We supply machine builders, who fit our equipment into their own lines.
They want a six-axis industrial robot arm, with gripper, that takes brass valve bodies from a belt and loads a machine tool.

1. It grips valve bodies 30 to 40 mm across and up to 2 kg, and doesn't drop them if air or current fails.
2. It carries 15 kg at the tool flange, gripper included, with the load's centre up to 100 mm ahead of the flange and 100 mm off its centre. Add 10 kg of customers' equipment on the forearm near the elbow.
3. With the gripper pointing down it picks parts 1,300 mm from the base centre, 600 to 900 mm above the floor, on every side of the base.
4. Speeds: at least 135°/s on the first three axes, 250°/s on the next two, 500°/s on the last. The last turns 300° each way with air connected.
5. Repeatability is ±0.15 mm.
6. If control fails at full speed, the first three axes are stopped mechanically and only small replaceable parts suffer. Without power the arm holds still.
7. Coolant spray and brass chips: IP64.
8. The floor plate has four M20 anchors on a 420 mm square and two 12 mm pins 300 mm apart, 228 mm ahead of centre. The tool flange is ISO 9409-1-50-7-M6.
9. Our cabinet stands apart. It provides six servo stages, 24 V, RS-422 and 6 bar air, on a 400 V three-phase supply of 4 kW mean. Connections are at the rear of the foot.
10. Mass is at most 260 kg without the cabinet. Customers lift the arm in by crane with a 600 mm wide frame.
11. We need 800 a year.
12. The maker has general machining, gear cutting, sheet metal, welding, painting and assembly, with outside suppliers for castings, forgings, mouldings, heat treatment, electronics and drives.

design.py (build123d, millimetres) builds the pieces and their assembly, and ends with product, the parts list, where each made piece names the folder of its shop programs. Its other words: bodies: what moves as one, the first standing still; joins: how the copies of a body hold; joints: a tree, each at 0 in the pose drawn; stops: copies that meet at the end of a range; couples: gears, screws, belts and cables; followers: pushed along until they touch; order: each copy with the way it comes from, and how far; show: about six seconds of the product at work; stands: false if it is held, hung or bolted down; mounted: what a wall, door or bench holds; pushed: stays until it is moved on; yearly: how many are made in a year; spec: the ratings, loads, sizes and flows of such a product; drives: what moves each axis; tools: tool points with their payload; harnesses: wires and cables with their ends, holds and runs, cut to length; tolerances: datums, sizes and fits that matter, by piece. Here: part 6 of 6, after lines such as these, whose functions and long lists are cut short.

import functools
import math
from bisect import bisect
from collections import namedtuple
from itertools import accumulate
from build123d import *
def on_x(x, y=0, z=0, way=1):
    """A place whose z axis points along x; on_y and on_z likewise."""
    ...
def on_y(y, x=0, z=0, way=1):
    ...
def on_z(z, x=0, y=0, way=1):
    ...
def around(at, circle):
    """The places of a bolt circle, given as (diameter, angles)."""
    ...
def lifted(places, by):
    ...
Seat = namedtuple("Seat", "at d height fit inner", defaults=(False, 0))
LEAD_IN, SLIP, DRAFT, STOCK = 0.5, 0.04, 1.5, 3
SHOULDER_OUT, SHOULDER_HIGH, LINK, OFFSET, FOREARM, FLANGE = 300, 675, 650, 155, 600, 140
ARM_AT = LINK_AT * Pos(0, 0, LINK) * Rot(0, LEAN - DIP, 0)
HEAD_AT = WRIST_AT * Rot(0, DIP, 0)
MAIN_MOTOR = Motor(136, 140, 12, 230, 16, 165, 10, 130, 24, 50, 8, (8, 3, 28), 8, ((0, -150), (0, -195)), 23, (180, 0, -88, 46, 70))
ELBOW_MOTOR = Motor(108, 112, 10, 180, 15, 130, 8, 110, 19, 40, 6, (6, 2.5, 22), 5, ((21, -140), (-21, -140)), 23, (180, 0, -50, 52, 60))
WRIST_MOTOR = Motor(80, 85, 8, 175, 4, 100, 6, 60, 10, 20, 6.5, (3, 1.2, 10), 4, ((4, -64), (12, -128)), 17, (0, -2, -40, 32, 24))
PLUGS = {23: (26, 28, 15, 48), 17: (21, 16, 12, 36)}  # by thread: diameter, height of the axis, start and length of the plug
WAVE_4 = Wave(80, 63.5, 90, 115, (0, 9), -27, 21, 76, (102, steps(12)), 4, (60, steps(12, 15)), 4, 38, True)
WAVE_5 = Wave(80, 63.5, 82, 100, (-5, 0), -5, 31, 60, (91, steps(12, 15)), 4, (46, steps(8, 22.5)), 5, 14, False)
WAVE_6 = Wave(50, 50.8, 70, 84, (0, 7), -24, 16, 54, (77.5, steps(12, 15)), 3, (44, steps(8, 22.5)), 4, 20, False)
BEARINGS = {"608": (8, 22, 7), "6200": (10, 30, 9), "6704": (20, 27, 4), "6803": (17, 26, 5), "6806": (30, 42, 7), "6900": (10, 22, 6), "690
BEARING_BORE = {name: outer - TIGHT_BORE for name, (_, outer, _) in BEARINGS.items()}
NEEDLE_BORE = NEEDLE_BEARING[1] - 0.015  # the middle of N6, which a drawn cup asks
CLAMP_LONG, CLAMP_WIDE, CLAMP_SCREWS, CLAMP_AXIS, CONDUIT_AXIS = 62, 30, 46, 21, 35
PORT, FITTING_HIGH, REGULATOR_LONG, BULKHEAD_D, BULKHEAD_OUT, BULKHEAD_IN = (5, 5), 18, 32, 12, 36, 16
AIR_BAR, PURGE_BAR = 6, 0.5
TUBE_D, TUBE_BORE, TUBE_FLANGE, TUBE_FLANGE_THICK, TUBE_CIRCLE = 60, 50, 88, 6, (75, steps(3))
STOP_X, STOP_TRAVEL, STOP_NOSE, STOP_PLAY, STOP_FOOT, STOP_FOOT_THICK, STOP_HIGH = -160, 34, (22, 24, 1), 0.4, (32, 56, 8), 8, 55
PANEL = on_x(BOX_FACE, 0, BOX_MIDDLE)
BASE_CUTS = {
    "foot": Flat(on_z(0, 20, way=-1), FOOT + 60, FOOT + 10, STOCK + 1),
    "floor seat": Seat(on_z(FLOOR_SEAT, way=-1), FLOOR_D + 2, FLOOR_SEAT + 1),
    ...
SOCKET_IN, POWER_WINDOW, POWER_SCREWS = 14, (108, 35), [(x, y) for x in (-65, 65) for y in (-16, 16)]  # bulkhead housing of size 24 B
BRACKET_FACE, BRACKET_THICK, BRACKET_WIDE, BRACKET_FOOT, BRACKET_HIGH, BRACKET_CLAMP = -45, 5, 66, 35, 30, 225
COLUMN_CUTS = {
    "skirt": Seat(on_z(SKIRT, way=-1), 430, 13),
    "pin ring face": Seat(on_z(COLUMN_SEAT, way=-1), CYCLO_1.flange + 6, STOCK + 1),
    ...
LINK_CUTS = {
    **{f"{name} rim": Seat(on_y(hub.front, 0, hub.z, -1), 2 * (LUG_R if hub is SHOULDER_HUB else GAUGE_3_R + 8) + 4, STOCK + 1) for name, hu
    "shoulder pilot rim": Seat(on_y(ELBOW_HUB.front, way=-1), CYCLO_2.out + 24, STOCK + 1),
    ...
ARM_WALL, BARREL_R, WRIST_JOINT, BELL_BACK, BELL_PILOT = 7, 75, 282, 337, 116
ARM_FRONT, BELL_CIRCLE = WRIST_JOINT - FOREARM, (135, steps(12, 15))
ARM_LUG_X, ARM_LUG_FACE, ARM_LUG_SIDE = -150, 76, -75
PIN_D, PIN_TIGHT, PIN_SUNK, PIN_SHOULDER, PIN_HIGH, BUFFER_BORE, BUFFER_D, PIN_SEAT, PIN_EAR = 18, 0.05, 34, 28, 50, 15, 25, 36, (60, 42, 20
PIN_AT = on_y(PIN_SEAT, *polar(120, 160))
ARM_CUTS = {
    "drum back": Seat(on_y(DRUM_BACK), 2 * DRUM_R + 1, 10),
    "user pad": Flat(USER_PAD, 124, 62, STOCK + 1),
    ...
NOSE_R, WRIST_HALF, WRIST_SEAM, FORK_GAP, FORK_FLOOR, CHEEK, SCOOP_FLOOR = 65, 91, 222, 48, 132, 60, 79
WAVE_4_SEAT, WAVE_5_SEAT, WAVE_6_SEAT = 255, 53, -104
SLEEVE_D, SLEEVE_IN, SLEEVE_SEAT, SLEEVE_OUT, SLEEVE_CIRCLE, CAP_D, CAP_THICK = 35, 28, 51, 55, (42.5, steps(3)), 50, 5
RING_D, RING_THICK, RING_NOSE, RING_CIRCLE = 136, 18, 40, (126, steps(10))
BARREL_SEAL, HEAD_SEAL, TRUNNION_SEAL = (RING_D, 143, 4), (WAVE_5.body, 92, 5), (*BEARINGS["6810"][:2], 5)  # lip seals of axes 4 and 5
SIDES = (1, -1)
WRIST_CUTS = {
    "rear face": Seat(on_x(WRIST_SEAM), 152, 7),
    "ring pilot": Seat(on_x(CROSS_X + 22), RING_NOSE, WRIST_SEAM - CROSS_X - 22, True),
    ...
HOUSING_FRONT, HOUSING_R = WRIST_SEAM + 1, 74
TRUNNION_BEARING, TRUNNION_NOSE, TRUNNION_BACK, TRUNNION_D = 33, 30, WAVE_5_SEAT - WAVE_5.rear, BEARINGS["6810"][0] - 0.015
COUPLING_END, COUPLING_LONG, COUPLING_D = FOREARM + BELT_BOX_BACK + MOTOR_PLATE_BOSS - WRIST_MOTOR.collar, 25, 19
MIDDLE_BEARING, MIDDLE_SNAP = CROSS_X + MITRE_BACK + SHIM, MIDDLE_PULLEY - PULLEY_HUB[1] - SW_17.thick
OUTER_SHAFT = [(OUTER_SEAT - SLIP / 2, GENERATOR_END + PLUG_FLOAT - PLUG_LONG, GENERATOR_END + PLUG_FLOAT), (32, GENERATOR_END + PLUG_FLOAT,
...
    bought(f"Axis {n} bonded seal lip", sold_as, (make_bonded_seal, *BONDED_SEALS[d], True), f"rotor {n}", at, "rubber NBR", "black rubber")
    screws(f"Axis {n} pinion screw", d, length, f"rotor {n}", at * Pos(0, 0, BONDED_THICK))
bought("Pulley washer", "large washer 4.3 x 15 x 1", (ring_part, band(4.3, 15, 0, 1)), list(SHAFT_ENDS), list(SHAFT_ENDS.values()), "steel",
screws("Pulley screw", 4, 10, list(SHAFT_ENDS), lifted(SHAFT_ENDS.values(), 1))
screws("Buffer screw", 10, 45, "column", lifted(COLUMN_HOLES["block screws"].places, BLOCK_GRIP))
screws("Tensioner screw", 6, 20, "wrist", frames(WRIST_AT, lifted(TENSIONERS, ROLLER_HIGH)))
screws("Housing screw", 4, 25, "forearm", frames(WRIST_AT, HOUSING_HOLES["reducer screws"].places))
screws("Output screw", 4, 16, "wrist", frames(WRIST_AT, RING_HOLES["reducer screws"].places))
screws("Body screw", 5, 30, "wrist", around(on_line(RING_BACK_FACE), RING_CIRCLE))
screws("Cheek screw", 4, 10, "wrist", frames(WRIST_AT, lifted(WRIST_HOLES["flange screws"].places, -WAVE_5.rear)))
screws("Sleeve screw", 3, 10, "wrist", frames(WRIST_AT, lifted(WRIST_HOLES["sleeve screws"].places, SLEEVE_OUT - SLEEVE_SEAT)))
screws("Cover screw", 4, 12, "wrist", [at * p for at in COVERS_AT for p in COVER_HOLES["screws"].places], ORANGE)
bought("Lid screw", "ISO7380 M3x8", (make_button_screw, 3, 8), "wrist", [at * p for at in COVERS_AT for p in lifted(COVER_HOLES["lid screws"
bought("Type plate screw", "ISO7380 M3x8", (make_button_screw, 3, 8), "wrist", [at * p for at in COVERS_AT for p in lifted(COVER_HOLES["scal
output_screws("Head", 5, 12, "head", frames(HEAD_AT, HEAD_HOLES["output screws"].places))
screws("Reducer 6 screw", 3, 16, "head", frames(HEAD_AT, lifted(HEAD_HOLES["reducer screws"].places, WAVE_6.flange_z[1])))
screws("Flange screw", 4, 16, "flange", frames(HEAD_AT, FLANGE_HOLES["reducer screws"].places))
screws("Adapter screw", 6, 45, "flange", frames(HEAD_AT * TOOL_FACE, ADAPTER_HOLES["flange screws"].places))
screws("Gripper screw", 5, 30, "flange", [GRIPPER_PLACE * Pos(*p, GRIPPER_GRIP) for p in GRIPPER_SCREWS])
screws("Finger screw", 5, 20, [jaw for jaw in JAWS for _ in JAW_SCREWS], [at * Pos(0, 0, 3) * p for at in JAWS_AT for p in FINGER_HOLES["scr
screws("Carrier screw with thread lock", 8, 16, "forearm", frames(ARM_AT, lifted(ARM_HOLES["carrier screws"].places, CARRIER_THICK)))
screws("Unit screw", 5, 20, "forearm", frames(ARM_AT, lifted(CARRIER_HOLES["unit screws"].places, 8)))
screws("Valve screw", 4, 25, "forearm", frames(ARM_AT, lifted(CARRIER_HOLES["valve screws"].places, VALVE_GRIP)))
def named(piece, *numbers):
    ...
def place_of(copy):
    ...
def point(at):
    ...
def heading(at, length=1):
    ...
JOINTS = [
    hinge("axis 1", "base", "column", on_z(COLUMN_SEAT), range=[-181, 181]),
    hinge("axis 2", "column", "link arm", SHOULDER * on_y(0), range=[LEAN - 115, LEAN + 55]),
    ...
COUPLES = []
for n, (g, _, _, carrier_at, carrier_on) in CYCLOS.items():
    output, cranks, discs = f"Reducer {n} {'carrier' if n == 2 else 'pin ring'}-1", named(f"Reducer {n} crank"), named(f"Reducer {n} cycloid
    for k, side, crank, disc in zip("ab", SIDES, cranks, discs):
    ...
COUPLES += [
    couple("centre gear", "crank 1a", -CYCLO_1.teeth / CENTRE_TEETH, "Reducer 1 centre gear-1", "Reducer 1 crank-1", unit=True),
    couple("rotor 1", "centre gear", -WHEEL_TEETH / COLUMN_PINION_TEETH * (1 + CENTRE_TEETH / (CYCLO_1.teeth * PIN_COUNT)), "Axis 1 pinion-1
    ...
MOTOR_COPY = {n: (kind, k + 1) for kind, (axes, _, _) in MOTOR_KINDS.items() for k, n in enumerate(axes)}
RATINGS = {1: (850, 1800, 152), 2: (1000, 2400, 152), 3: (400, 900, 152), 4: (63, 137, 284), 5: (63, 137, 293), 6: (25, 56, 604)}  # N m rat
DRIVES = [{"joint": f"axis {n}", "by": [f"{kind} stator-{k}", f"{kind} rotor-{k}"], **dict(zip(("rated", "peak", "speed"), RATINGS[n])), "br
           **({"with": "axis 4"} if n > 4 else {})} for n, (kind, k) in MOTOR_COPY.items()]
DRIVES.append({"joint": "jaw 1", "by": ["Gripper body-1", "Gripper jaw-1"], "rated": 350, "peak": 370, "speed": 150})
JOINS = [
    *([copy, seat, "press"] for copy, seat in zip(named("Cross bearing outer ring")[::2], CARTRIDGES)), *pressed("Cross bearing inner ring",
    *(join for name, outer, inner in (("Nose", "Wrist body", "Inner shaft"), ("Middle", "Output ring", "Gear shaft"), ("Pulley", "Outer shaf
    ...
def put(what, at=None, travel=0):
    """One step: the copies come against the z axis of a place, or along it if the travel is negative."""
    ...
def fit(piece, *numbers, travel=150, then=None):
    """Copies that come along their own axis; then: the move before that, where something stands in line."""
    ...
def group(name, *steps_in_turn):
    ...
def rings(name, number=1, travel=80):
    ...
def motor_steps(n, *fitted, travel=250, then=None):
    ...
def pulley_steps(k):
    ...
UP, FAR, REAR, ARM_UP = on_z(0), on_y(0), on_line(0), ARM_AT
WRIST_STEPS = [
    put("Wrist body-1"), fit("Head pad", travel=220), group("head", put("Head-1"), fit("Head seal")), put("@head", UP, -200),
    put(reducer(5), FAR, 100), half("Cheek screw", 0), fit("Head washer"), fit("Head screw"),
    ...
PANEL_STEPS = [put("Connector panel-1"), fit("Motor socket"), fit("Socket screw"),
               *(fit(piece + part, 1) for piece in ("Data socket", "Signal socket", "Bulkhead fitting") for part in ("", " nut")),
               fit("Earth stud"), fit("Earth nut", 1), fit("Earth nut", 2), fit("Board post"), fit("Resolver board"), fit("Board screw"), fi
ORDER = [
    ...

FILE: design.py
    group("wrist", *WRIST_STEPS), put("@wrist", REAR, -480), *(fit("Wrist screw", k + 1, travel=66, then=heading(on_line(0, angle) * on_x(0), 150)) for k, angle in enumerate(BELL_CIRCLE[1])),
    group("drive shafts", put("Outer shaft-1"), rings("Rear"), fit("Key", 9, 10),
          group("middle shaft", put("Middle shaft-1"), rings("Pulley"), fit("Middle snap ring"), fit("Key", 7, 8)), put("@middle shaft", REAR, 420)),
    put("@drive shafts", REAR, 480), fit("Rear snap ring"), fit("Outer shaft pulley"), fit("Outer snap ring"),
    fit("Middle shaft pulley"), fit("Set screw", 2, travel=22, then=heading(REAR, 150)), fit("Key", 5, travel=3, then=heading(REAR, 30)), fit("Nut bar", 1, 2),
    *motor_steps(4, *pulley_steps(1), travel=200, then=[0, -200, 0]),
    {"put": named("Rear belt"), "in_place": "threaded"},  # each belt is looped over its motor's pulley and slid onto the flangeless one, the second through the bore for motor 6
    group("motor plate", put("Motor plate-1"), fit("Nut bar", 3, 4), *motor_steps(5, *pulley_steps(2))), put("@motor plate", REAR, 150),
    fit("Plate screw", 1, 2, *range(4, 10), travel=250), fit("Plate screw", 3, travel=20, then=heading(FAR, -60)),
    *motor_steps(6, fit("Coupling", travel=-60), fit("Set screw", 3)), fit("Belt cap"),
    fit("Branch clamp", 1, 2), fit("Branch clamp screw", 1, 2, 3, 4), fit("Branch clamp", 3), fit("Branch clamp screw", 5, 6),
    group("carrier", put("Valve carrier-1"), fit("Conduit clamp"), fit("Conduit clamp screw"), fit("Clamp nut", 5, 6)), put("@carrier", ARM_UP, 100), fit("Carrier screw with thread lock"),
    put([f"Valve {part}-1" for part in ("body", "coils", "plugs")], FAR, -200), fit("Valve screw"),
    *(fit("Push-in fitting", k, travel=10, then=heading(ARM_UP, 60)) for k in (4, 5, 6)),
    fit("Bulkhead fitting", 2), fit("Bulkhead fitting nut", 2, travel=20, then=heading(ARM_UP, 100)),
    fit("Holding valve"), group("manifold", put(["Manifold-1", "Pressure switch-1"]), fit("Purge regulator"), *(fit("Push-in fitting", k) for k in (7, 8, 9))), put("@manifold", ARM_UP, 100),
    fit("Unit screw"), fit("Unit nut", travel=9, then=heading(FAR, 150)),
    *(fit(f"M{MOTOR_OF[n].plug} plug", 2 * ((n - 1) % 3) + k + 1, travel=9, then=heading(at, 40)) for n in SOCKET_AT for k, at in enumerate(SOCKET_AT[n])),
    group("panel", *PANEL_STEPS), put("@panel", PANEL, 80), fit("Panel screw"),
    group("floor", put("Floor sheet-1"), fit("Floor gasket", travel=-60)), put("@floor", UP, -150), fit("Floor screw"),
    fit("Hose guide"), fit("Flange pin"), fit("Torque pin"),
    group("swivel", put("Gripper adapter-1"), fit("Gripper pin"), *(fit("Swivel O-ring", k, travel=-45) for k in (4, 3, 2, 1)),
          group("swivel ring", put("Swivel ring-1"), fit("Swivel bush", 1), fit("Swivel bush", 2)), put("@swivel ring", UP, 60), *(fit("Push-in fitting", k) for k in (1, 2, 3))),
    put("@swivel", UP, -60), fit("Adapter screw"), fit("Port O-ring"), put(["Gripper body-1", "Gripper pinion-1", *named("Gripper jaw")], UP, -100),
    fit("Gripper screw"), fit("Finger"), fit("Finger screw")]


# ================================================================ wiring
# The cabinet is left out; its cables end at the panel on the base.
#   Motor power: six servo stages, 400 V; 5.5 A (22 peak) for axes 1 and 2, 2.8 A (11) for axis 3, 1.5 A (6) for axes 4 to 6.
#     Motor socket, four fine-stranded single cores to each motor's power plug, sleeved where they leave the trunk. The cabinet's stop circuit cuts these stages.
#     Their earth cores and the brake cables' screens end on the socket's earth frame, whose contact leads; the earth lead joins it to the earth stud.
#   Brakes: 24 V from the cabinet's brake output, 0.9, 0.6 and 0.4 A, on two cores of a screened cable to the same plug; they close without power.
#   Thermistors: two more cores of the same cables, to the stage that feeds the motor. The cabinet holds the fuses of all these circuits.
#   Resolvers: 7 V, 35 mA each, every one from its own amplifier on the resolver board's J1 to J6, by a screened cable to the motor's resolver plug.
#     The screen ends on pin 7, and goes to the panel by the board's posts.
#   Resolver board: 24 V, 0.5 A and RS-422, from the data socket to J7.
#   Tooling: 24 V, 0.3 A from the cabinet's I/O by the signal socket, to the valve's two coils and the pressure switch.
#   Air: 6 bar from the panel to the manifold, then by valve, holding valve and swivel to both sides of the gripper's piston; the third hose purges its guides at 0.5 bar, behind the regulator.
#   Axis 1 twists the 525 of the trunk that lie along it by 345 degrees a metre at most. No jacketed motor cable bears that; the single cores bear 1180, and the thin screened cables 400 or more.
RESOLVER_PLUGS, DATA_PLUG = [(70 - 28 * k, 31) for k in range(6)], (-50, -34)
DATA_CORES, COLOURS = ("+24V", "GND", "TX+", "TX-", "RX+", "RX-"), ("white", "brown", "green", "yellow", "grey", "pink")
PHASES = {"U": "brown", "PE": "green-yellow", "W": "grey", "V": "black"}
POWER = {MAIN_MOTOR: (1, 5.5, 0.9), ELBOW_MOTOR: (0.5, 2.8, 0.6), WRIST_MOTOR: (0.5, 1.5, 0.4)}  # mm2, amps of a phase and of the brake


def resolver_nets(n):
    return f"EXC{n}+", f"EXC{n}-", f"SIN{n}", "MID", f"COS{n}", "MID", "GND"


def end(on, by, at, ahead=0, **more):
    return {"on": on, "by": by, "at": point(at * Pos(0, 0, ahead)), "out": heading(at, math.copysign(1, ahead)), **more}


def hose_end(k):
    return end(f"Push-in fitting-{k}", "fitting", FITTINGS[k - 1], FITTING_HIGH)


def clamped(copy, axis=CLAMP_AXIS):
    at = place_of(copy) * on_y(0, 0, axis)
    return {"by": copy, "at": point(at), "along": heading(at)}


def breakout(frame, at, along):
    return {"at": point(frame * Pos(*at)), "along": heading(frame * Plane((0, 0, 0), z_dir=along).location)}


def run(start, length, stop, frame=Location(), *led_by, cover=None):
    via = [start, length, *(point(frame * Pos(*p)) for p in led_by), stop]
    return {"via": via, "cover": cover} if cover else via


def hose(start, stop):
    return {"kind": "blue PU hose", "d": 6, "from": start, "to": stop}


def cable(kind, start, stop, nets, amps, first_pin=1, far_pin=1, colours=COLOURS):
    return {"kind": kind, "from": start, "to": stop, "cores": [[net, str(first_pin + k), str(far_pin + k), colour, a] for k, (net, colour, a) in enumerate(zip(nets, colours, amps))]}


MOTOR_ENDS, MOTOR_WIRES, MOTOR_CABLES = {}, [], []
for n, (kind, k) in MOTOR_COPY.items():
    m = MOTOR_OF[n]
    size, phase, brake = POWER[m]
    for j, name in enumerate(("power", "resolver")):
        MOTOR_ENDS[f"{name} {n}"] = end(f"{kind} socket-{2 * k - 1 + j}", f"M{m.plug} 8", PLUG_AT[n][j], PLUGS[m.plug][3], drawn=f"M{m.plug} plug-{2 * ((n - 1) % 3) + j + 1}", keyed=f"{name} coding, label A{n}")
    MOTOR_ENDS[f"board {n}"] = {"board": "Resolver board-1", "ref": f"J{n}", "keyed": f"label A{n}"}
    pin = 8 * (n - 1)
    MOTOR_WIRES += [[f"{net}{n}", f"motors.PE{n}" if net == "PE" else f"motors.{pin + j}", f"power {n}.{j}", f"{size} mm2 flex 600 V {colour}", phase * (net != "PE")] for j, (net, colour) in enumerate(PHASES.items(), 1)]
    MOTOR_CABLES += [cable("4x0.14 screened robot cable", "motors", f"power {n}", (f"BRAKE{n}+", f"BRAKE{n}-", f"PTC{n}A", f"PTC{n}B"), (brake, brake, 0.002, 0.002), pin + 5, 5),
                     cable("6x0.14 screened robot cable", f"board {n}", f"resolver {n}", resolver_nets(n), [0.035] * 6 + [0], colours=(*COLOURS, "screen"))]

HOSE_OUTLETS = [*((end("Holding valve-1", "fitting", ARM_AT * HOLDING_AT * at, FITTING_HIGH), length, (-278, y, 395)) for at, length, y in zip(HOLDING_OUTLETS, (1240, 1250), (-26, -12))),
                (end("Bulkhead fitting-2", "fitting", ARM_AT * PURGE_AT, BULKHEAD_OUT), 1145, (-345, -25, 295))]
HOSE_LOOP = [(75, 105, 101), (80, 124, 20), (82, 128, -25), (100, 195, -70), (135, 250, -108), (145, 215, -150), (105, 132, -160)]  # through the guide; the loop is the slack for axis 4

HARNESSES = [
    {"name": "Arm harness", "after": "M17 plug-6",

     "ends": {**MOTOR_ENDS,
              "motors": end("Connector panel-1", "heavy-duty 64", place_of("Motor socket-1"), -SOCKET_IN, drawn="Motor socket-1", amps=16, fitted_in_place=True),
              "earth": end("Earth stud-1", "ring M8", EARTH_AT * on_x(0, way=-1), row=heading(EARTH_AT)),
              "signals": end("Connector panel-1", "M12 8", place_of("Signal socket-1"), -BULKHEAD_IN, drawn="Signal socket-1", fitted_in_place=True),
              "air": end("Bulkhead fitting-1", "fitting", place_of("Bulkhead fitting-1"), -BULKHEAD_IN), "manifold": hose_end(7),
              "valve": end("Valve coils-1", "mould", ARM_AT * VALVE_AT * on_x(*VALVE_CABLE)), "switch": end("Pressure switch-1", "mould", ARM_AT * MANIFOLD_AT * on_x(-8, 0, SWITCH_TOP, -1))},
     "holds": {"base": clamped("Trunk clamp-1"), "column": clamped("Column clamp-1", -BRACKET_FACE), "wing": clamped("Branch clamp-4"), "link foot": clamped("Branch clamp-1"), "link top": clamped("Branch clamp-2"),
               "forearm": clamped("Branch clamp-3"), "carrier": clamped("Conduit clamp-1", CONDUIT_AXIS),
               "conduit": breakout(ARM_AT, (ARM_LUG_X, -60, ARM_LUG_FACE - CLAMP_AXIS), (0, -1, 0)), "wrist motors": breakout(ARM_AT, (-50, -112, 78), (1, 0, 0)), "valve lead": breakout(ARM_AT, (40, -196, 102), (1, 0, 0.2))},
     "runs": [run("motors", 95, "earth"), run("motors", 210, "base", Location(), (215, 0, 115), cover="sleeve"), run("signals", 228, "base", Location(), (215, -60, 120)), run("air", 228, "base", Location(), (215, 60, 120)),
              *(run(f"board {n}", 270, "base") for n in RATINGS),
              run("base", 685, "column", Location(), (75, 0, 50), (25, 0, 74), (0, 0, 135), (0, 0, 300), (0, 0, 440), cover="braid"),
              run("column", 395, "power 1", Location(), (-15, -15, 745), (-50, -70, 745), (-60, -92, 670), (-25, -94, 608), cover="sleeve"),
              run("column", 265, "resolver 1", Location(), (-10, -25, 735), (-15, -75, 720), (-5, -94, 660)),
              run("column", 475, "power 2", Location(), (-20, -30, 750), (-70, -120, 720), (-115, -180, 630), (-175, -198, 582), cover="sleeve"),
              run("column", 485, "resolver 2", Location(), (-15, -35, 735), (-60, -150, 680), (-105, -215, 610), (-175, -243, 579)),
              run("column", 265, "wing", Location(), (-3, 15, 735), (-11, 55, 748), (-19, 95, 715), cover="braid"),
              run("wing", 740, "link foot", Location(), (-30, 195, 555), (-130, 270, 545), (-250, 260, 610), (-325, 210, 740), cover="braid"),
              run("link foot", 141, "link top", cover="braid"),
              run("link top", 655, "forearm", ARM_AT, (10, 205, -150), (-20, 240, -30), (-100, 215, 40), (-148, 100, 55), cover="braid"),
              run("forearm", 30, "conduit", cover="braid"),
              run("conduit", 123, "power 3", ARM_AT, (-116, -95, 38), cover="sleeve"), run("conduit", 150, "resolver 3", ARM_AT, (-116, -95, 15)),
              run("conduit", 134, "wrist motors", ARM_AT, (-125, -95, 62), cover="sleeve"),
              run("wrist motors", 395, "power 4", ARM_AT, (50, -100, 78), (112, -130, 78), (88, -172, 98), cover="sleeve"),
              run("wrist motors", 185, "resolver 4", ARM_AT, (10, -120, 76), (36, -160, 90), (5, -168, 116)),
              run("wrist motors", 240, "power 5", ARM_AT, (40, -135, 84), (105, -152, 90), cover="sleeve"),
              run("wrist motors", 300, "resolver 5", ARM_AT, (60, -125, 68), (160, -160, 88)),
              run("wrist motors", 250, "power 6", ARM_AT, (60, -92, 84), (130, -85, 87), cover="sleeve"),
              run("wrist motors", 320, "resolver 6", ARM_AT, (110, -100, 68), (195, -85, 78)),
              run("conduit", 294, "valve lead", ARM_AT, (-146, -100, 38), (-122, -150, 36), (-81, -172, 63), cover="grey conduit 24"),
              run("valve lead", 518, "carrier", ARM_AT, (110, -200, 113), (179, -190, 135), (222, -150, 176), (220, -90, 221), (174, -25, 262), cover="grey conduit 24"),
              run("valve lead", 285, "valve", ARM_AT, (77, -180, 135), (46, -160, 195), (-10, -105, 238)),
              run("carrier", 33, "manifold"), run("carrier", 180, "switch", ARM_AT, (30, 34, 305), (-5, 38, 322), (-32, 22, 355))],
     "wires": [*MOTOR_WIRES, ["PE", "motors.PE7", "earth.1", "2.5 mm2 green-yellow"]],
     "cables": [*MOTOR_CABLES, hose("air", "manifold"), cable("3x0.25 screened robot cable", "signals", "valve", ("GRIP", "RELEASE", "0V"), [0.1] * 3),
                cable("3x0.25 screened robot cable", "signals", "switch", ("24V", "AIR_OK", "0V"), [0.05] * 3, 4)]},
    {"name": "Data lead", "after": "Board screw-6",
     "ends": {"board": {"board": "Resolver board-1", "ref": "J7", "keyed": "label DATA"}, "socket": end("Connector panel-1", "M23 12", place_of("Data socket-1"), -BULKHEAD_IN, drawn="Data socket-1")},
     "runs": [run("board", 80, "socket", PANEL, (64, -6, -45), cover="twisted")],
     "wires": [[net, f"board.{k + 1}", f"socket.{k + 1}", f"AWG24 {colour}", 0.5 if k < 2 else 0.03] for k, (net, colour) in enumerate(zip(DATA_CORES, COLOURS))]},
    *({"name": name, "ends": {"from": start, "to": stop}, "runs": [run("from", length, "to", ARM_AT, *led_by)], "cables": [hose("from", "to")]} for name, start, stop, length, *led_by in (
        ("Supply hose", hose_end(8), hose_end(4), 37),
        ("Grip hose", hose_end(5), end("Holding valve-1", "fitting", ARM_AT * HOLDING_AT * HOLDING_INLETS[1], FITTING_HIGH), 230, (-50, -16, 289), (-147, -6, 282), (-180, -10, 284)),
        ("Release hose", hose_end(6), end("Holding valve-1", "fitting", ARM_AT * HOLDING_AT * HOLDING_INLETS[0], FITTING_HIGH), 220, (-52, -28, 288), (-147, -47, 282), (-180, -43, 284)),
        ("Purge hose", hose_end(9), end("Bulkhead fitting-2", "fitting", ARM_AT * PURGE_AT, -BULKHEAD_IN), 175, (-98, 2, 266), (-113, -40, 266), (-147, -56, 274)))),
    *({"name": f"Gripper hose {k + 1}", "ends": {"from": start, "to": hose_end(k + 1)}, "cables": [hose("from", "to")],
       "runs": [["from", length, *(point(ARM_AT * Pos(*p)) for p in (over, (-462, 28 + 7 * k, 322))), *(point(HEAD_AT * Pos(x, y + 7 * (k - 1), z)) for x, y, z in HOSE_LOOP), "to"]]}
      for k, (start, length, over) in enumerate(HOSE_OUTLETS))]

if __name__ == "__main__":
    assembly = Compound(children=[
        *copies("Base"),  # Base
        *copies("Column"),  # Column
        *copies("Link arm"),  # Link arm
        *copies("Forearm"),  # Forearm
        *copies("Wrist body"),  # Wrist body
        *copies("Side cover"),  # Side cover
        *copies("Head"),  # Head
        *copies("Cable tube"),  # Cable tube
        *copies("Trailing stop"),  # Trailing stop
        *copies("Stop guide"),  # Stop guide
        *copies("Connector panel"),  # Connector panel
        *copies("Resolver board"),  # Resolver board
        *copies("Floor sheet"),  # Floor sheet
        *copies("Harness bracket"),  # Harness bracket
        *copies("Shoulder cover"),  # Shoulder cover
        *copies("Elbow cover"),  # Elbow cover
        *copies("Motor plate"),  # Motor plate
        *copies("Axis 1 pinion"),  # Axis 1 pinion
        *copies("Axis 2 pinion"),  # Axis 2 pinion
        *copies("Axis 3 pinion"),  # Axis 3 pinion
        *copies("Outer shaft"),  # Outer shaft
        *copies("Middle shaft"),  # Middle shaft
        *copies("Inner shaft"),  # Inner shaft
        *copies("Coupling"),  # Coupling
        *copies("Cross shaft"),  # Cross shaft
        *copies("Bearing spacer"),  # Bearing spacer
        *copies("Head shaft"),  # Head shaft
        *copies("Wrist housing"),  # Wrist housing
        *copies("Output ring"),  # Output ring
        *copies("Bearing sleeve"),  # Bearing sleeve
        *copies("Trunnion"),  # Trunnion
        *copies("Pulley lid"),  # Pulley lid
        *copies("Type plate"),  # Type plate
        *copies("Tool flange"),  # Tool flange
        *copies("Gripper adapter"),  # Gripper adapter
        *copies("Finger"),  # Finger
        *copies("Valve carrier"),  # Valve carrier
        *copies("Guide cover"),  # Guide cover
        *copies("Swivel ring"),  # Swivel ring
        *copies("Gear shaft"),  # Gear shaft
        *copies("Nut bar"),  # Nut bar
        *copies("Crush tube"),  # Crush tube
        *copies("Short crush tube"),  # Short crush tube
        *copies("Stop block"),  # Stop block
        *copies("Stop pin"),  # Stop pin
        *copies("Standpipe"),  # Standpipe
        *copies("Main motor housing"),  # Main motor housing
        *copies("Main motor stator"),  # Main motor stator
        *copies("Main motor bearings"),  # Main motor bearings
        *copies("Main motor brake"),  # Main motor brake
        *copies("Main motor resolver"),  # Main motor resolver
        *copies("Main motor rotor"),  # Main motor rotor
        *copies("Main motor socket"),  # Main motor socket
        *copies("M23 plug"),  # M23 plug
        *copies("Elbow motor housing"),  # Elbow motor housing
        *copies("Elbow motor stator"),  # Elbow motor stator
        *copies("Elbow motor bearings"),  # Elbow motor bearings
        *copies("Elbow motor brake"),  # Elbow motor brake
        *copies("Elbow motor resolver"),  # Elbow motor resolver
        *copies("Elbow motor rotor"),  # Elbow motor rotor
        *copies("Elbow motor socket"),  # Elbow motor socket
        *copies("Wrist motor housing"),  # Wrist motor housing
        *copies("Wrist motor stator"),  # Wrist motor stator
        *copies("Wrist motor bearings"),  # Wrist motor bearings
        *copies("Wrist motor brake"),  # Wrist motor brake
        *copies("Wrist motor resolver"),  # Wrist motor resolver
        *copies("Wrist motor rotor"),  # Wrist motor rotor
        *copies("Wrist motor socket"),  # Wrist motor socket
        *copies("M17 plug"),  # M17 plug
        *copies("Reducer 1 pin ring"),  # Reducer 1 pin ring
        *copies("Reducer 1 main bearings"),  # Reducer 1 main bearings
        *copies("Reducer 1 lip seal"),  # Reducer 1 lip seal
        *copies("Reducer 1 carrier"),  # Reducer 1 carrier
        *copies("Reducer 1 crank"),  # Reducer 1 crank
        *copies("Reducer 1 cycloid disc"),  # Reducer 1 cycloid disc
        *copies("Reducer 1 pilot O-ring"),  # Reducer 1 pilot O-ring
        *copies("Reducer 1 face O-ring"),  # Reducer 1 face O-ring
        *copies("Reducer 2 pin ring"),  # Reducer 2 pin ring
        *copies("Reducer 2 main bearings"),  # Reducer 2 main bearings
        *copies("Reducer 2 lip seal"),  # Reducer 2 lip seal
        *copies("Reducer 2 carrier"),  # Reducer 2 carrier
        *copies("Reducer 2 crank"),  # Reducer 2 crank
        *copies("Reducer 2 cycloid disc"),  # Reducer 2 cycloid disc
        *copies("Reducer 2 pilot O-ring"),  # Reducer 2 pilot O-ring
        *copies("Reducer 2 face O-ring"),  # Reducer 2 face O-ring
        *copies("Reducer 3 pin ring"),  # Reducer 3 pin ring
        *copies("Reducer 3 main bearings"),  # Reducer 3 main bearings
        *copies("Reducer 3 lip seal"),  # Reducer 3 lip seal
        *copies("Reducer 3 carrier"),  # Reducer 3 carrier
        *copies("Reducer 3 crank"),  # Reducer 3 crank
        *copies("Reducer 3 cycloid disc"),  # Reducer 3 cycloid disc
        *copies("Reducer 3 pilot O-ring"),  # Reducer 3 pilot O-ring
        *copies("Reducer 3 face O-ring"),  # Reducer 3 face O-ring
        *copies("Large screw ring"),  # Large screw ring
        *copies("Small screw ring"),  # Small screw ring
        *copies("Reducer 1 centre gear"),  # Reducer 1 centre gear
        *copies("Reducer 4 circular spline"),  # Reducer 4 circular spline
        *copies("Reducer 4 crossed rollers"),  # Reducer 4 crossed rollers
        *copies("Reducer 4 flexspline"),  # Reducer 4 flexspline
        *copies("Reducer 4 wave generator"),  # Reducer 4 wave generator
        *copies("Reducer 5 circular spline"),  # Reducer 5 circular spline
        *copies("Reducer 5 crossed rollers"),  # Reducer 5 crossed rollers
        *copies("Reducer 5 flexspline"),  # Reducer 5 flexspline
        *copies("Reducer 5 wave generator"),  # Reducer 5 wave generator
        *copies("Reducer 6 circular spline"),  # Reducer 6 circular spline
        *copies("Reducer 6 crossed rollers"),  # Reducer 6 crossed rollers
        *copies("Reducer 6 flexspline"),  # Reducer 6 flexspline
        *copies("Reducer 6 wave generator"),  # Reducer 6 wave generator
        *copies("Motor pulley"),  # Motor pulley
        *copies("Keyed pulley"),  # Keyed pulley
        *copies("Outer shaft pulley"),  # Outer shaft pulley
        *copies("Middle shaft pulley"),  # Middle shaft pulley
        *copies("Rear belt"),  # Rear belt
        *copies("Wrist belt"),  # Wrist belt
        *copies("Belt tensioner"),  # Belt tensioner
        *copies("Needle bearing"),  # Needle bearing
        *copies("Hollow mitre gear"),  # Hollow mitre gear
        *copies("Large mitre gear"),  # Large mitre gear
        *copies("Small mitre gear"),  # Small mitre gear
        *copies("Gear pin"),  # Gear pin
        *copies("Key"),  # Key
        *copies("Set screw"),  # Set screw
        *copies("Cross shim"),  # Cross shim
        *copies("Nose shim"),  # Nose shim
        *copies("Gear shim"),  # Gear shim
        *copies("Head shim"),  # Head shim
        *copies("Bearing snap ring"),  # Bearing snap ring
        *copies("Cross snap ring"),  # Cross snap ring
        *copies("Rear snap ring"),  # Rear snap ring
        *copies("Outer snap ring"),  # Outer snap ring
        *copies("Middle snap ring"),  # Middle snap ring
        *copies("Cross bearing outer ring"),  # Cross bearing outer ring
        *copies("Cross bearing inner ring"),  # Cross bearing inner ring
        *copies("Nose bearing outer ring"),  # Nose bearing outer ring
        *copies("Nose bearing inner ring"),  # Nose bearing inner ring
        *copies("Middle bearing outer ring"),  # Middle bearing outer ring
        *copies("Middle bearing inner ring"),  # Middle bearing inner ring
        *copies("Steady bearing outer ring"),  # Steady bearing outer ring
        *copies("Steady bearing inner ring"),  # Steady bearing inner ring
        *copies("Pulley bearing outer ring"),  # Pulley bearing outer ring
        *copies("Pulley bearing inner ring"),  # Pulley bearing inner ring
        *copies("Rear bearing outer ring"),  # Rear bearing outer ring
        *copies("Rear bearing inner ring"),  # Rear bearing inner ring
        *copies("Trunnion bearing outer ring"),  # Trunnion bearing outer ring
        *copies("Trunnion bearing inner ring"),  # Trunnion bearing inner ring
        *copies("Head bearing outer ring"),  # Head bearing outer ring
        *copies("Head bearing inner ring"),  # Head bearing inner ring
        *copies("Centre bearing outer ring"),  # Centre bearing outer ring
        *copies("Centre bearing inner ring"),  # Centre bearing inner ring
        *copies("Tube seal"),  # Tube seal
        *copies("Shoulder seal"),  # Shoulder seal
        *copies("Elbow seal"),  # Elbow seal
        *copies("Flange seal"),  # Flange seal
        *copies("Barrel seal"),  # Barrel seal
        *copies("Head seal"),  # Head seal
        *copies("Trunnion seal"),  # Trunnion seal
        *copies("Buffer sleeve"),  # Buffer sleeve
        *copies("Eye bolt"),  # Eye bolt
        *copies("Trunk boot"),  # Trunk boot
        *copies("Boot clip"),  # Boot clip
        *copies("Head pad"),  # Head pad
        *copies("Long gauge cartridge"),  # Long gauge cartridge
        *copies("Elbow gauge cartridge"),  # Elbow gauge cartridge
        *copies("Short gauge cartridge"),  # Short gauge cartridge
        *copies("Gauge cartridge"),  # Gauge cartridge
        *copies("Oil plug"),  # Oil plug
        *copies("Grease plug"),  # Grease plug
        *copies("Drain plug"),  # Drain plug
        *copies("Flange cap"),  # Flange cap
        *copies("End cap"),  # End cap
        *copies("Belt cap"),  # Belt cap
        *copies("Trunk clamp"),  # Trunk clamp
        *copies("Column clamp"),  # Column clamp
        *copies("Branch clamp"),  # Branch clamp
        *copies("Conduit clamp"),  # Conduit clamp
        *copies("Base clamp screw"),  # Base clamp screw
        *copies("Column clamp screw"),  # Column clamp screw
        *copies("Wing clamp screw"),  # Wing clamp screw
        *copies("Branch clamp screw"),  # Branch clamp screw
        *copies("Conduit clamp screw"),  # Conduit clamp screw
        *copies("Clamp nut"),  # Clamp nut
        *copies("Unit nut"),  # Unit nut
        *copies("Motor socket"),  # Motor socket
        *copies("Data socket"),  # Data socket
        *copies("Data socket nut"),  # Data socket nut
        *copies("Signal socket"),  # Signal socket
        *copies("Signal socket nut"),  # Signal socket nut
        *copies("Bulkhead fitting"),  # Bulkhead fitting
        *copies("Bulkhead fitting nut"),  # Bulkhead fitting nut
        *copies("Board post"),  # Board post
        *copies("Earth stud"),  # Earth stud
        *copies("Earth nut"),  # Earth nut
        *copies("Panel seal"),  # Panel seal
        *copies("Floor gasket"),  # Floor gasket
        *copies("Floor screw"),  # Floor screw
        *copies("Breather drain plug"),  # Breather drain plug
        *copies("Tube O-ring"),  # Tube O-ring
        *copies("Gripper body"),  # Gripper body
        *copies("Gripper jaw"),  # Gripper jaw
        *copies("Gripper pinion"),  # Gripper pinion
        *copies("Valve body"),  # Valve body
        *copies("Valve coils"),  # Valve coils
        *copies("Valve plugs"),  # Valve plugs
        *copies("Holding valve"),  # Holding valve
        *copies("Manifold"),  # Manifold
        *copies("Pressure switch"),  # Pressure switch
        *copies("Purge regulator"),  # Purge regulator
        *copies("Push-in fitting"),  # Push-in fitting
        *copies("Plate pin"),  # Plate pin
        *copies("Gripper pin"),  # Gripper pin
        *copies("Torque pin"),  # Torque pin
        *copies("Swivel O-ring"),  # Swivel O-ring
        *copies("Swivel bush"),  # Swivel bush
        *copies("Port O-ring"),  # Port O-ring
        *copies("Hose guide"),  # Hose guide
        *copies("Flange pin"),  # Flange pin
        *copies("Base carrier washer"),  # Base carrier washer
        *copies("Base carrier screw"),  # Base carrier screw
        *copies("Tube screw"),  # Tube screw
        *copies("Guide screw"),  # Guide screw
        *copies("Panel screw"),  # Panel screw
        *copies("Socket screw"),  # Socket screw
        *copies("Board screw"),  # Board screw
        *copies("Column ring screw"),  # Column ring screw
        *copies("Shoulder ring screw"),  # Shoulder ring screw
        *copies("Bracket screw with thread lock"),  # Bracket screw with thread lock
        *copies("Shoulder carrier washer"),  # Shoulder carrier washer
        *copies("Shoulder carrier screw"),  # Shoulder carrier screw
        *copies("Elbow carrier washer"),  # Elbow carrier washer
        *copies("Elbow carrier screw"),  # Elbow carrier screw
        *copies("Hub cover screw"),  # Hub cover screw
        *copies("Elbow ring screw"),  # Elbow ring screw
        *copies("Wrist screw"),  # Wrist screw
        *copies("Plate screw"),  # Plate screw
        *copies("Main motor screw"),  # Main motor screw
        *copies("Elbow motor screw"),  # Elbow motor screw
        *copies("Wrist motor screw"),  # Wrist motor screw
        *copies("Pinion washer"),  # Pinion washer
        *copies("Axis 1 pinion screw with thread lock"),  # Axis 1 pinion screw with thread lock
        *copies("Axis 2 pinion screw"),  # Axis 2 pinion screw
        *copies("Axis 2 bonded seal ring"),  # Axis 2 bonded seal ring
        *copies("Axis 2 bonded seal lip"),  # Axis 2 bonded seal lip
        *copies("Axis 3 pinion screw"),  # Axis 3 pinion screw
        *copies("Axis 3 bonded seal ring"),  # Axis 3 bonded seal ring
        *copies("Axis 3 bonded seal lip"),  # Axis 3 bonded seal lip
        *copies("Pulley washer"),  # Pulley washer
        *copies("Pulley screw"),  # Pulley screw
        *copies("Buffer screw"),  # Buffer screw
        *copies("Tensioner screw"),  # Tensioner screw
        *copies("Housing screw"),  # Housing screw
        *copies("Output screw"),  # Output screw
        *copies("Body screw"),  # Body screw
        *copies("Cheek screw"),  # Cheek screw
        *copies("Sleeve screw"),  # Sleeve screw
        *copies("Cover screw"),  # Cover screw
        *copies("Lid screw"),  # Lid screw
        *copies("Type plate screw"),  # Type plate screw
        *copies("Head washer"),  # Head washer
        *copies("Head screw"),  # Head screw
        *copies("Reducer 6 screw"),  # Reducer 6 screw
        *copies("Flange screw"),  # Flange screw
        *copies("Adapter screw"),  # Adapter screw
        *copies("Gripper screw"),  # Gripper screw
        *copies("Finger screw"),  # Finger screw
        *copies("Carrier screw with thread lock"),  # Carrier screw with thread lock
        *copies("Unit screw"),  # Unit screw
        *copies("Valve screw"),  # Valve screw
    ])

BODIES = {"base": []}

for piece, entries in COPIES.items():
    for k, (body, _) in enumerate(entries):
        BODIES.setdefault(body, []).append(f"{piece}-{k + 1}")


def fit_of(at, d, size, **more):
    return {"at": point(at), "d": d, "size": size, **more}


def pin_fits(holes):
    return [fit_of(at, group.d, "H7", position=0.025) for group in holes.values() if group.kind == "ream" for at in lifted(group.places, -2)]


def bore_fit(at, d):
    """Pressed bearings ask JS6, sliding ones H7, pilots and seals H8."""
    pressed_in, sliding = (*BEARING_BORE.values(), NEEDLE_BORE), [BEARINGS[size][1] for size in ("6200", "6806", "6814", "6900")]
    return fit_of(at, d, "JS6" if d in pressed_in else "H7" if d in sliding else "H8")


def land_fits(lands, *sizes):
    return [fit_of(on_z(start + 2), d, size) for (d, start, _), size in zip(lands, sizes) if size]


SEATS = {"Base": BASE_CUTS, "Column": COLUMN_CUTS, "Link arm": LINK_CUTS, "Forearm": ARM_CUTS, "Wrist body": WRIST_CUTS, "Head": HEAD_CUTS, "Motor plate": MOTOR_PLATE_CUTS,
         "Outer shaft": OUTER_TURNED, "Gear shaft": GEAR_SHAFT_TURNED, "Swivel ring": BUSH_SEATS}
CROSS_SEATS = [bore_fit(on_z(SLEEVE_IN + 3), BEARING_BORE["6900"]), bore_fit(on_z(SLEEVE_OUT - 3), BEARINGS["6900"][1])]
FITS = {"Wrist housing": [fit_of(on_x(WRIST_JOINT + 2), BELL_PILOT - SLIP, "h7"), bore_fit(on_x(WAVE_4_SEAT + 3), WAVE_4.body), bore_fit(on_x(HOUSING_FRONT + 2), BARREL_SEAL[1])],
        "Output ring": [fit_of(on_x(WRIST_SEAM - 3), RING_NOSE - SLIP, "h7"), fit_of(on_x(WRIST_SEAM + 3), RING_D, "h9", ra=0.8), bore_fit(on_x(RING_SEAT + 1), WAVE_4.out),
                        bore_fit(on_x(MIDDLE_BEARING + 3), BEARING_BORE["6903"])],
        "Bearing sleeve": [fit_of(on_z(SLEEVE_SEAT - 3), SLEEVE_D - SLIP, "h7"), *CROSS_SEATS],
        "Trunnion": [fit_of(on_z(TRUNNION_BEARING + 4), TRUNNION_D, "h6", ra=0.8), fit_of(on_z(WAVE_5_SEAT - 2), WAVE_5.body - SLIP, "h7"), *CROSS_SEATS],
        "Tool flange": [fit_of(on_z(3 - FLANGE), FLANGE_BORE, "H7", position=0.025), fit_of(on_z(3 - FLANGE), FLANGE_D, "h8", ra=0.8), bore_fit(on_z(FLANGE_SEAT + 1), WAVE_6.out), *pin_fits(FLANGE_HOLES)],
        "Gripper adapter": [fit_of(on_z(-2), FLANGE_BORE - SLIP, "h7"), fit_of(on_z(NECK_LONG - 2), FLANGE_D - SLIP, "h7"), *pin_fits(ADAPTER_HOLES),
                            *(fit_of(on_z(z), NECK_FLOOR, "h8") for z in NECK_GROOVES[::2])],
        "Swivel ring": [fit_of(on_z(-FLANGE - NECK_GROOVES[2]), SWIVEL_BORE, "H8", ra=0.8)],
        "Cable tube": [fit_of(on_z(TUBE_LONG - 15), TUBE_D - SLIP, "h8", ra=0.8)],
        "Stop pin": land_fits(STOP_PIN, "h7"), "Forearm": [fit_of(PIN_AT * Pos(0, 0, -2), PIN_D, "H7")],
        "Coupling": [fit_of(on_z(COUPLING_LONG / 2), WRIST_MOTOR.shaft, "H7")],
        "Outer shaft": land_fits(OUTER_SHAFT, "h7", None, "js6"), "Middle shaft": land_fits(MIDDLE_SHAFT, "h7", None, "js6"), "Gear shaft": land_fits(GEAR_SHAFT, "js6", None, "js6"),
        "Inner shaft": land_fits(INNER_SHAFT, "js6"), "Cross shaft": land_fits(CROSS_SHAFT, "h7", None, "js6"), "Head shaft": land_fits(HEAD_SHAFT, "h7", "js6", None, "js6", "h7")}
for piece, seats in (("Wrist body", ("flange seat 1", "flange seat -1")), ("Head", ("output pilot",)), ("Column", ("centre bearing",))):
    FITS[piece] = [{"at": point(seat.at * Pos(seat.d / 2 - 1.5, 0)), "place": 0.1} for seat in map(SEATS[piece].get, seats)]
for piece, cuts in SEATS.items():
    FITS.setdefault(piece, []).extend(bore_fit(cut.at * Pos(0, 0, cut.height - 1), cut.d) for cut in cuts.values() if isinstance(cut, Seat) and cut.fit)

product = {
    "name": "Six-axis industrial robot arm for machine tending",
    "yearly": 800,
    "pieces": PIECES,
    "bodies": BODIES,
    "joins": JOINS,
    "joints": JOINTS,
    "couples": COUPLES,
    "followers": [{"joint": "trailing stop", "between": ["Trailing stop-1", "Column-1"], "pushed": True}],
    "stops": [*({"joint": "trailing stop", "at": side * STOP_TRAVEL, "between": ["Trailing stop-1", tube]} for side, tube in zip(SIDES, named("Crush tube"))),
              *({"joint": jaw, "at": end, "between": [copy, "Gripper body-1"]} for jaw, copy in zip(JAWS, named("Gripper jaw")) for end in (0, JAW_STROKE))],
    "drives": DRIVES,
    "tools": [{"on": "Tool flange-1", "at": point(HEAD_AT * TOOL_FACE), "payload_kg": 15}],
    "order": ORDER,
    "harnesses": HARNESSES,
    "show": [{"move": {"axis 1": 50, "axis 2": -28, "axis 3": 2, "axis 5": 26, "axis 6": 50}, "seconds": 1.3},
             {"move": {"jaw 1": JAW_STROKE}, "seconds": 0.4},
             {"move": {"axis 2": 12, "axis 3": -8, "axis 5": -4}, "seconds": 0.8},
             {"move": {"axis 1": -40, "axis 2": 8, "axis 3": -14, "axis 4": 90, "axis 5": 37, "axis 6": -130}, "seconds": 1.4},
             {"move": {"axis 2": -14, "axis 3": 16}, "seconds": 0.7},
             {"move": {"jaw 1": 0}, "seconds": 0.4},
             {"move": {f"axis {n}": 0 for n in RATINGS}, "seconds": 1.4}],
    "tolerances": {**{piece: {"general": "ISO 2768-mK", "features": features} for piece, features in FITS.items()}, "together": [["Forearm", "Motor plate"]]},
    "stands": False,
    "mounted": ["Base-1"],
    "spec": {"grams": 222000 + 6000,  # the arm, and an estimate for valve carrier and gripper
             "ip": 64,  # of motors, plugs, gears, wrist and base, whose board is lacquered as well
             "volts": 400, "watts": 4000, "mates": [["Tool flange-1", f"PCD {FLANGE_PCD}"]],
             "flows": [{"of": "air", "bar": bar, "in": point(HEAD_AT * port * Pos(0, 0, FITTING_HIGH - 2)), "out": point(outlet), "bore": 2}
                       for port, outlet, bar in zip(SWIVEL_PORTS, around(GRIPPER_PLACE * Pos(0, 0, 3), AIR_CIRCLE), (AIR_BAR, AIR_BAR, PURGE_BAR))]}}
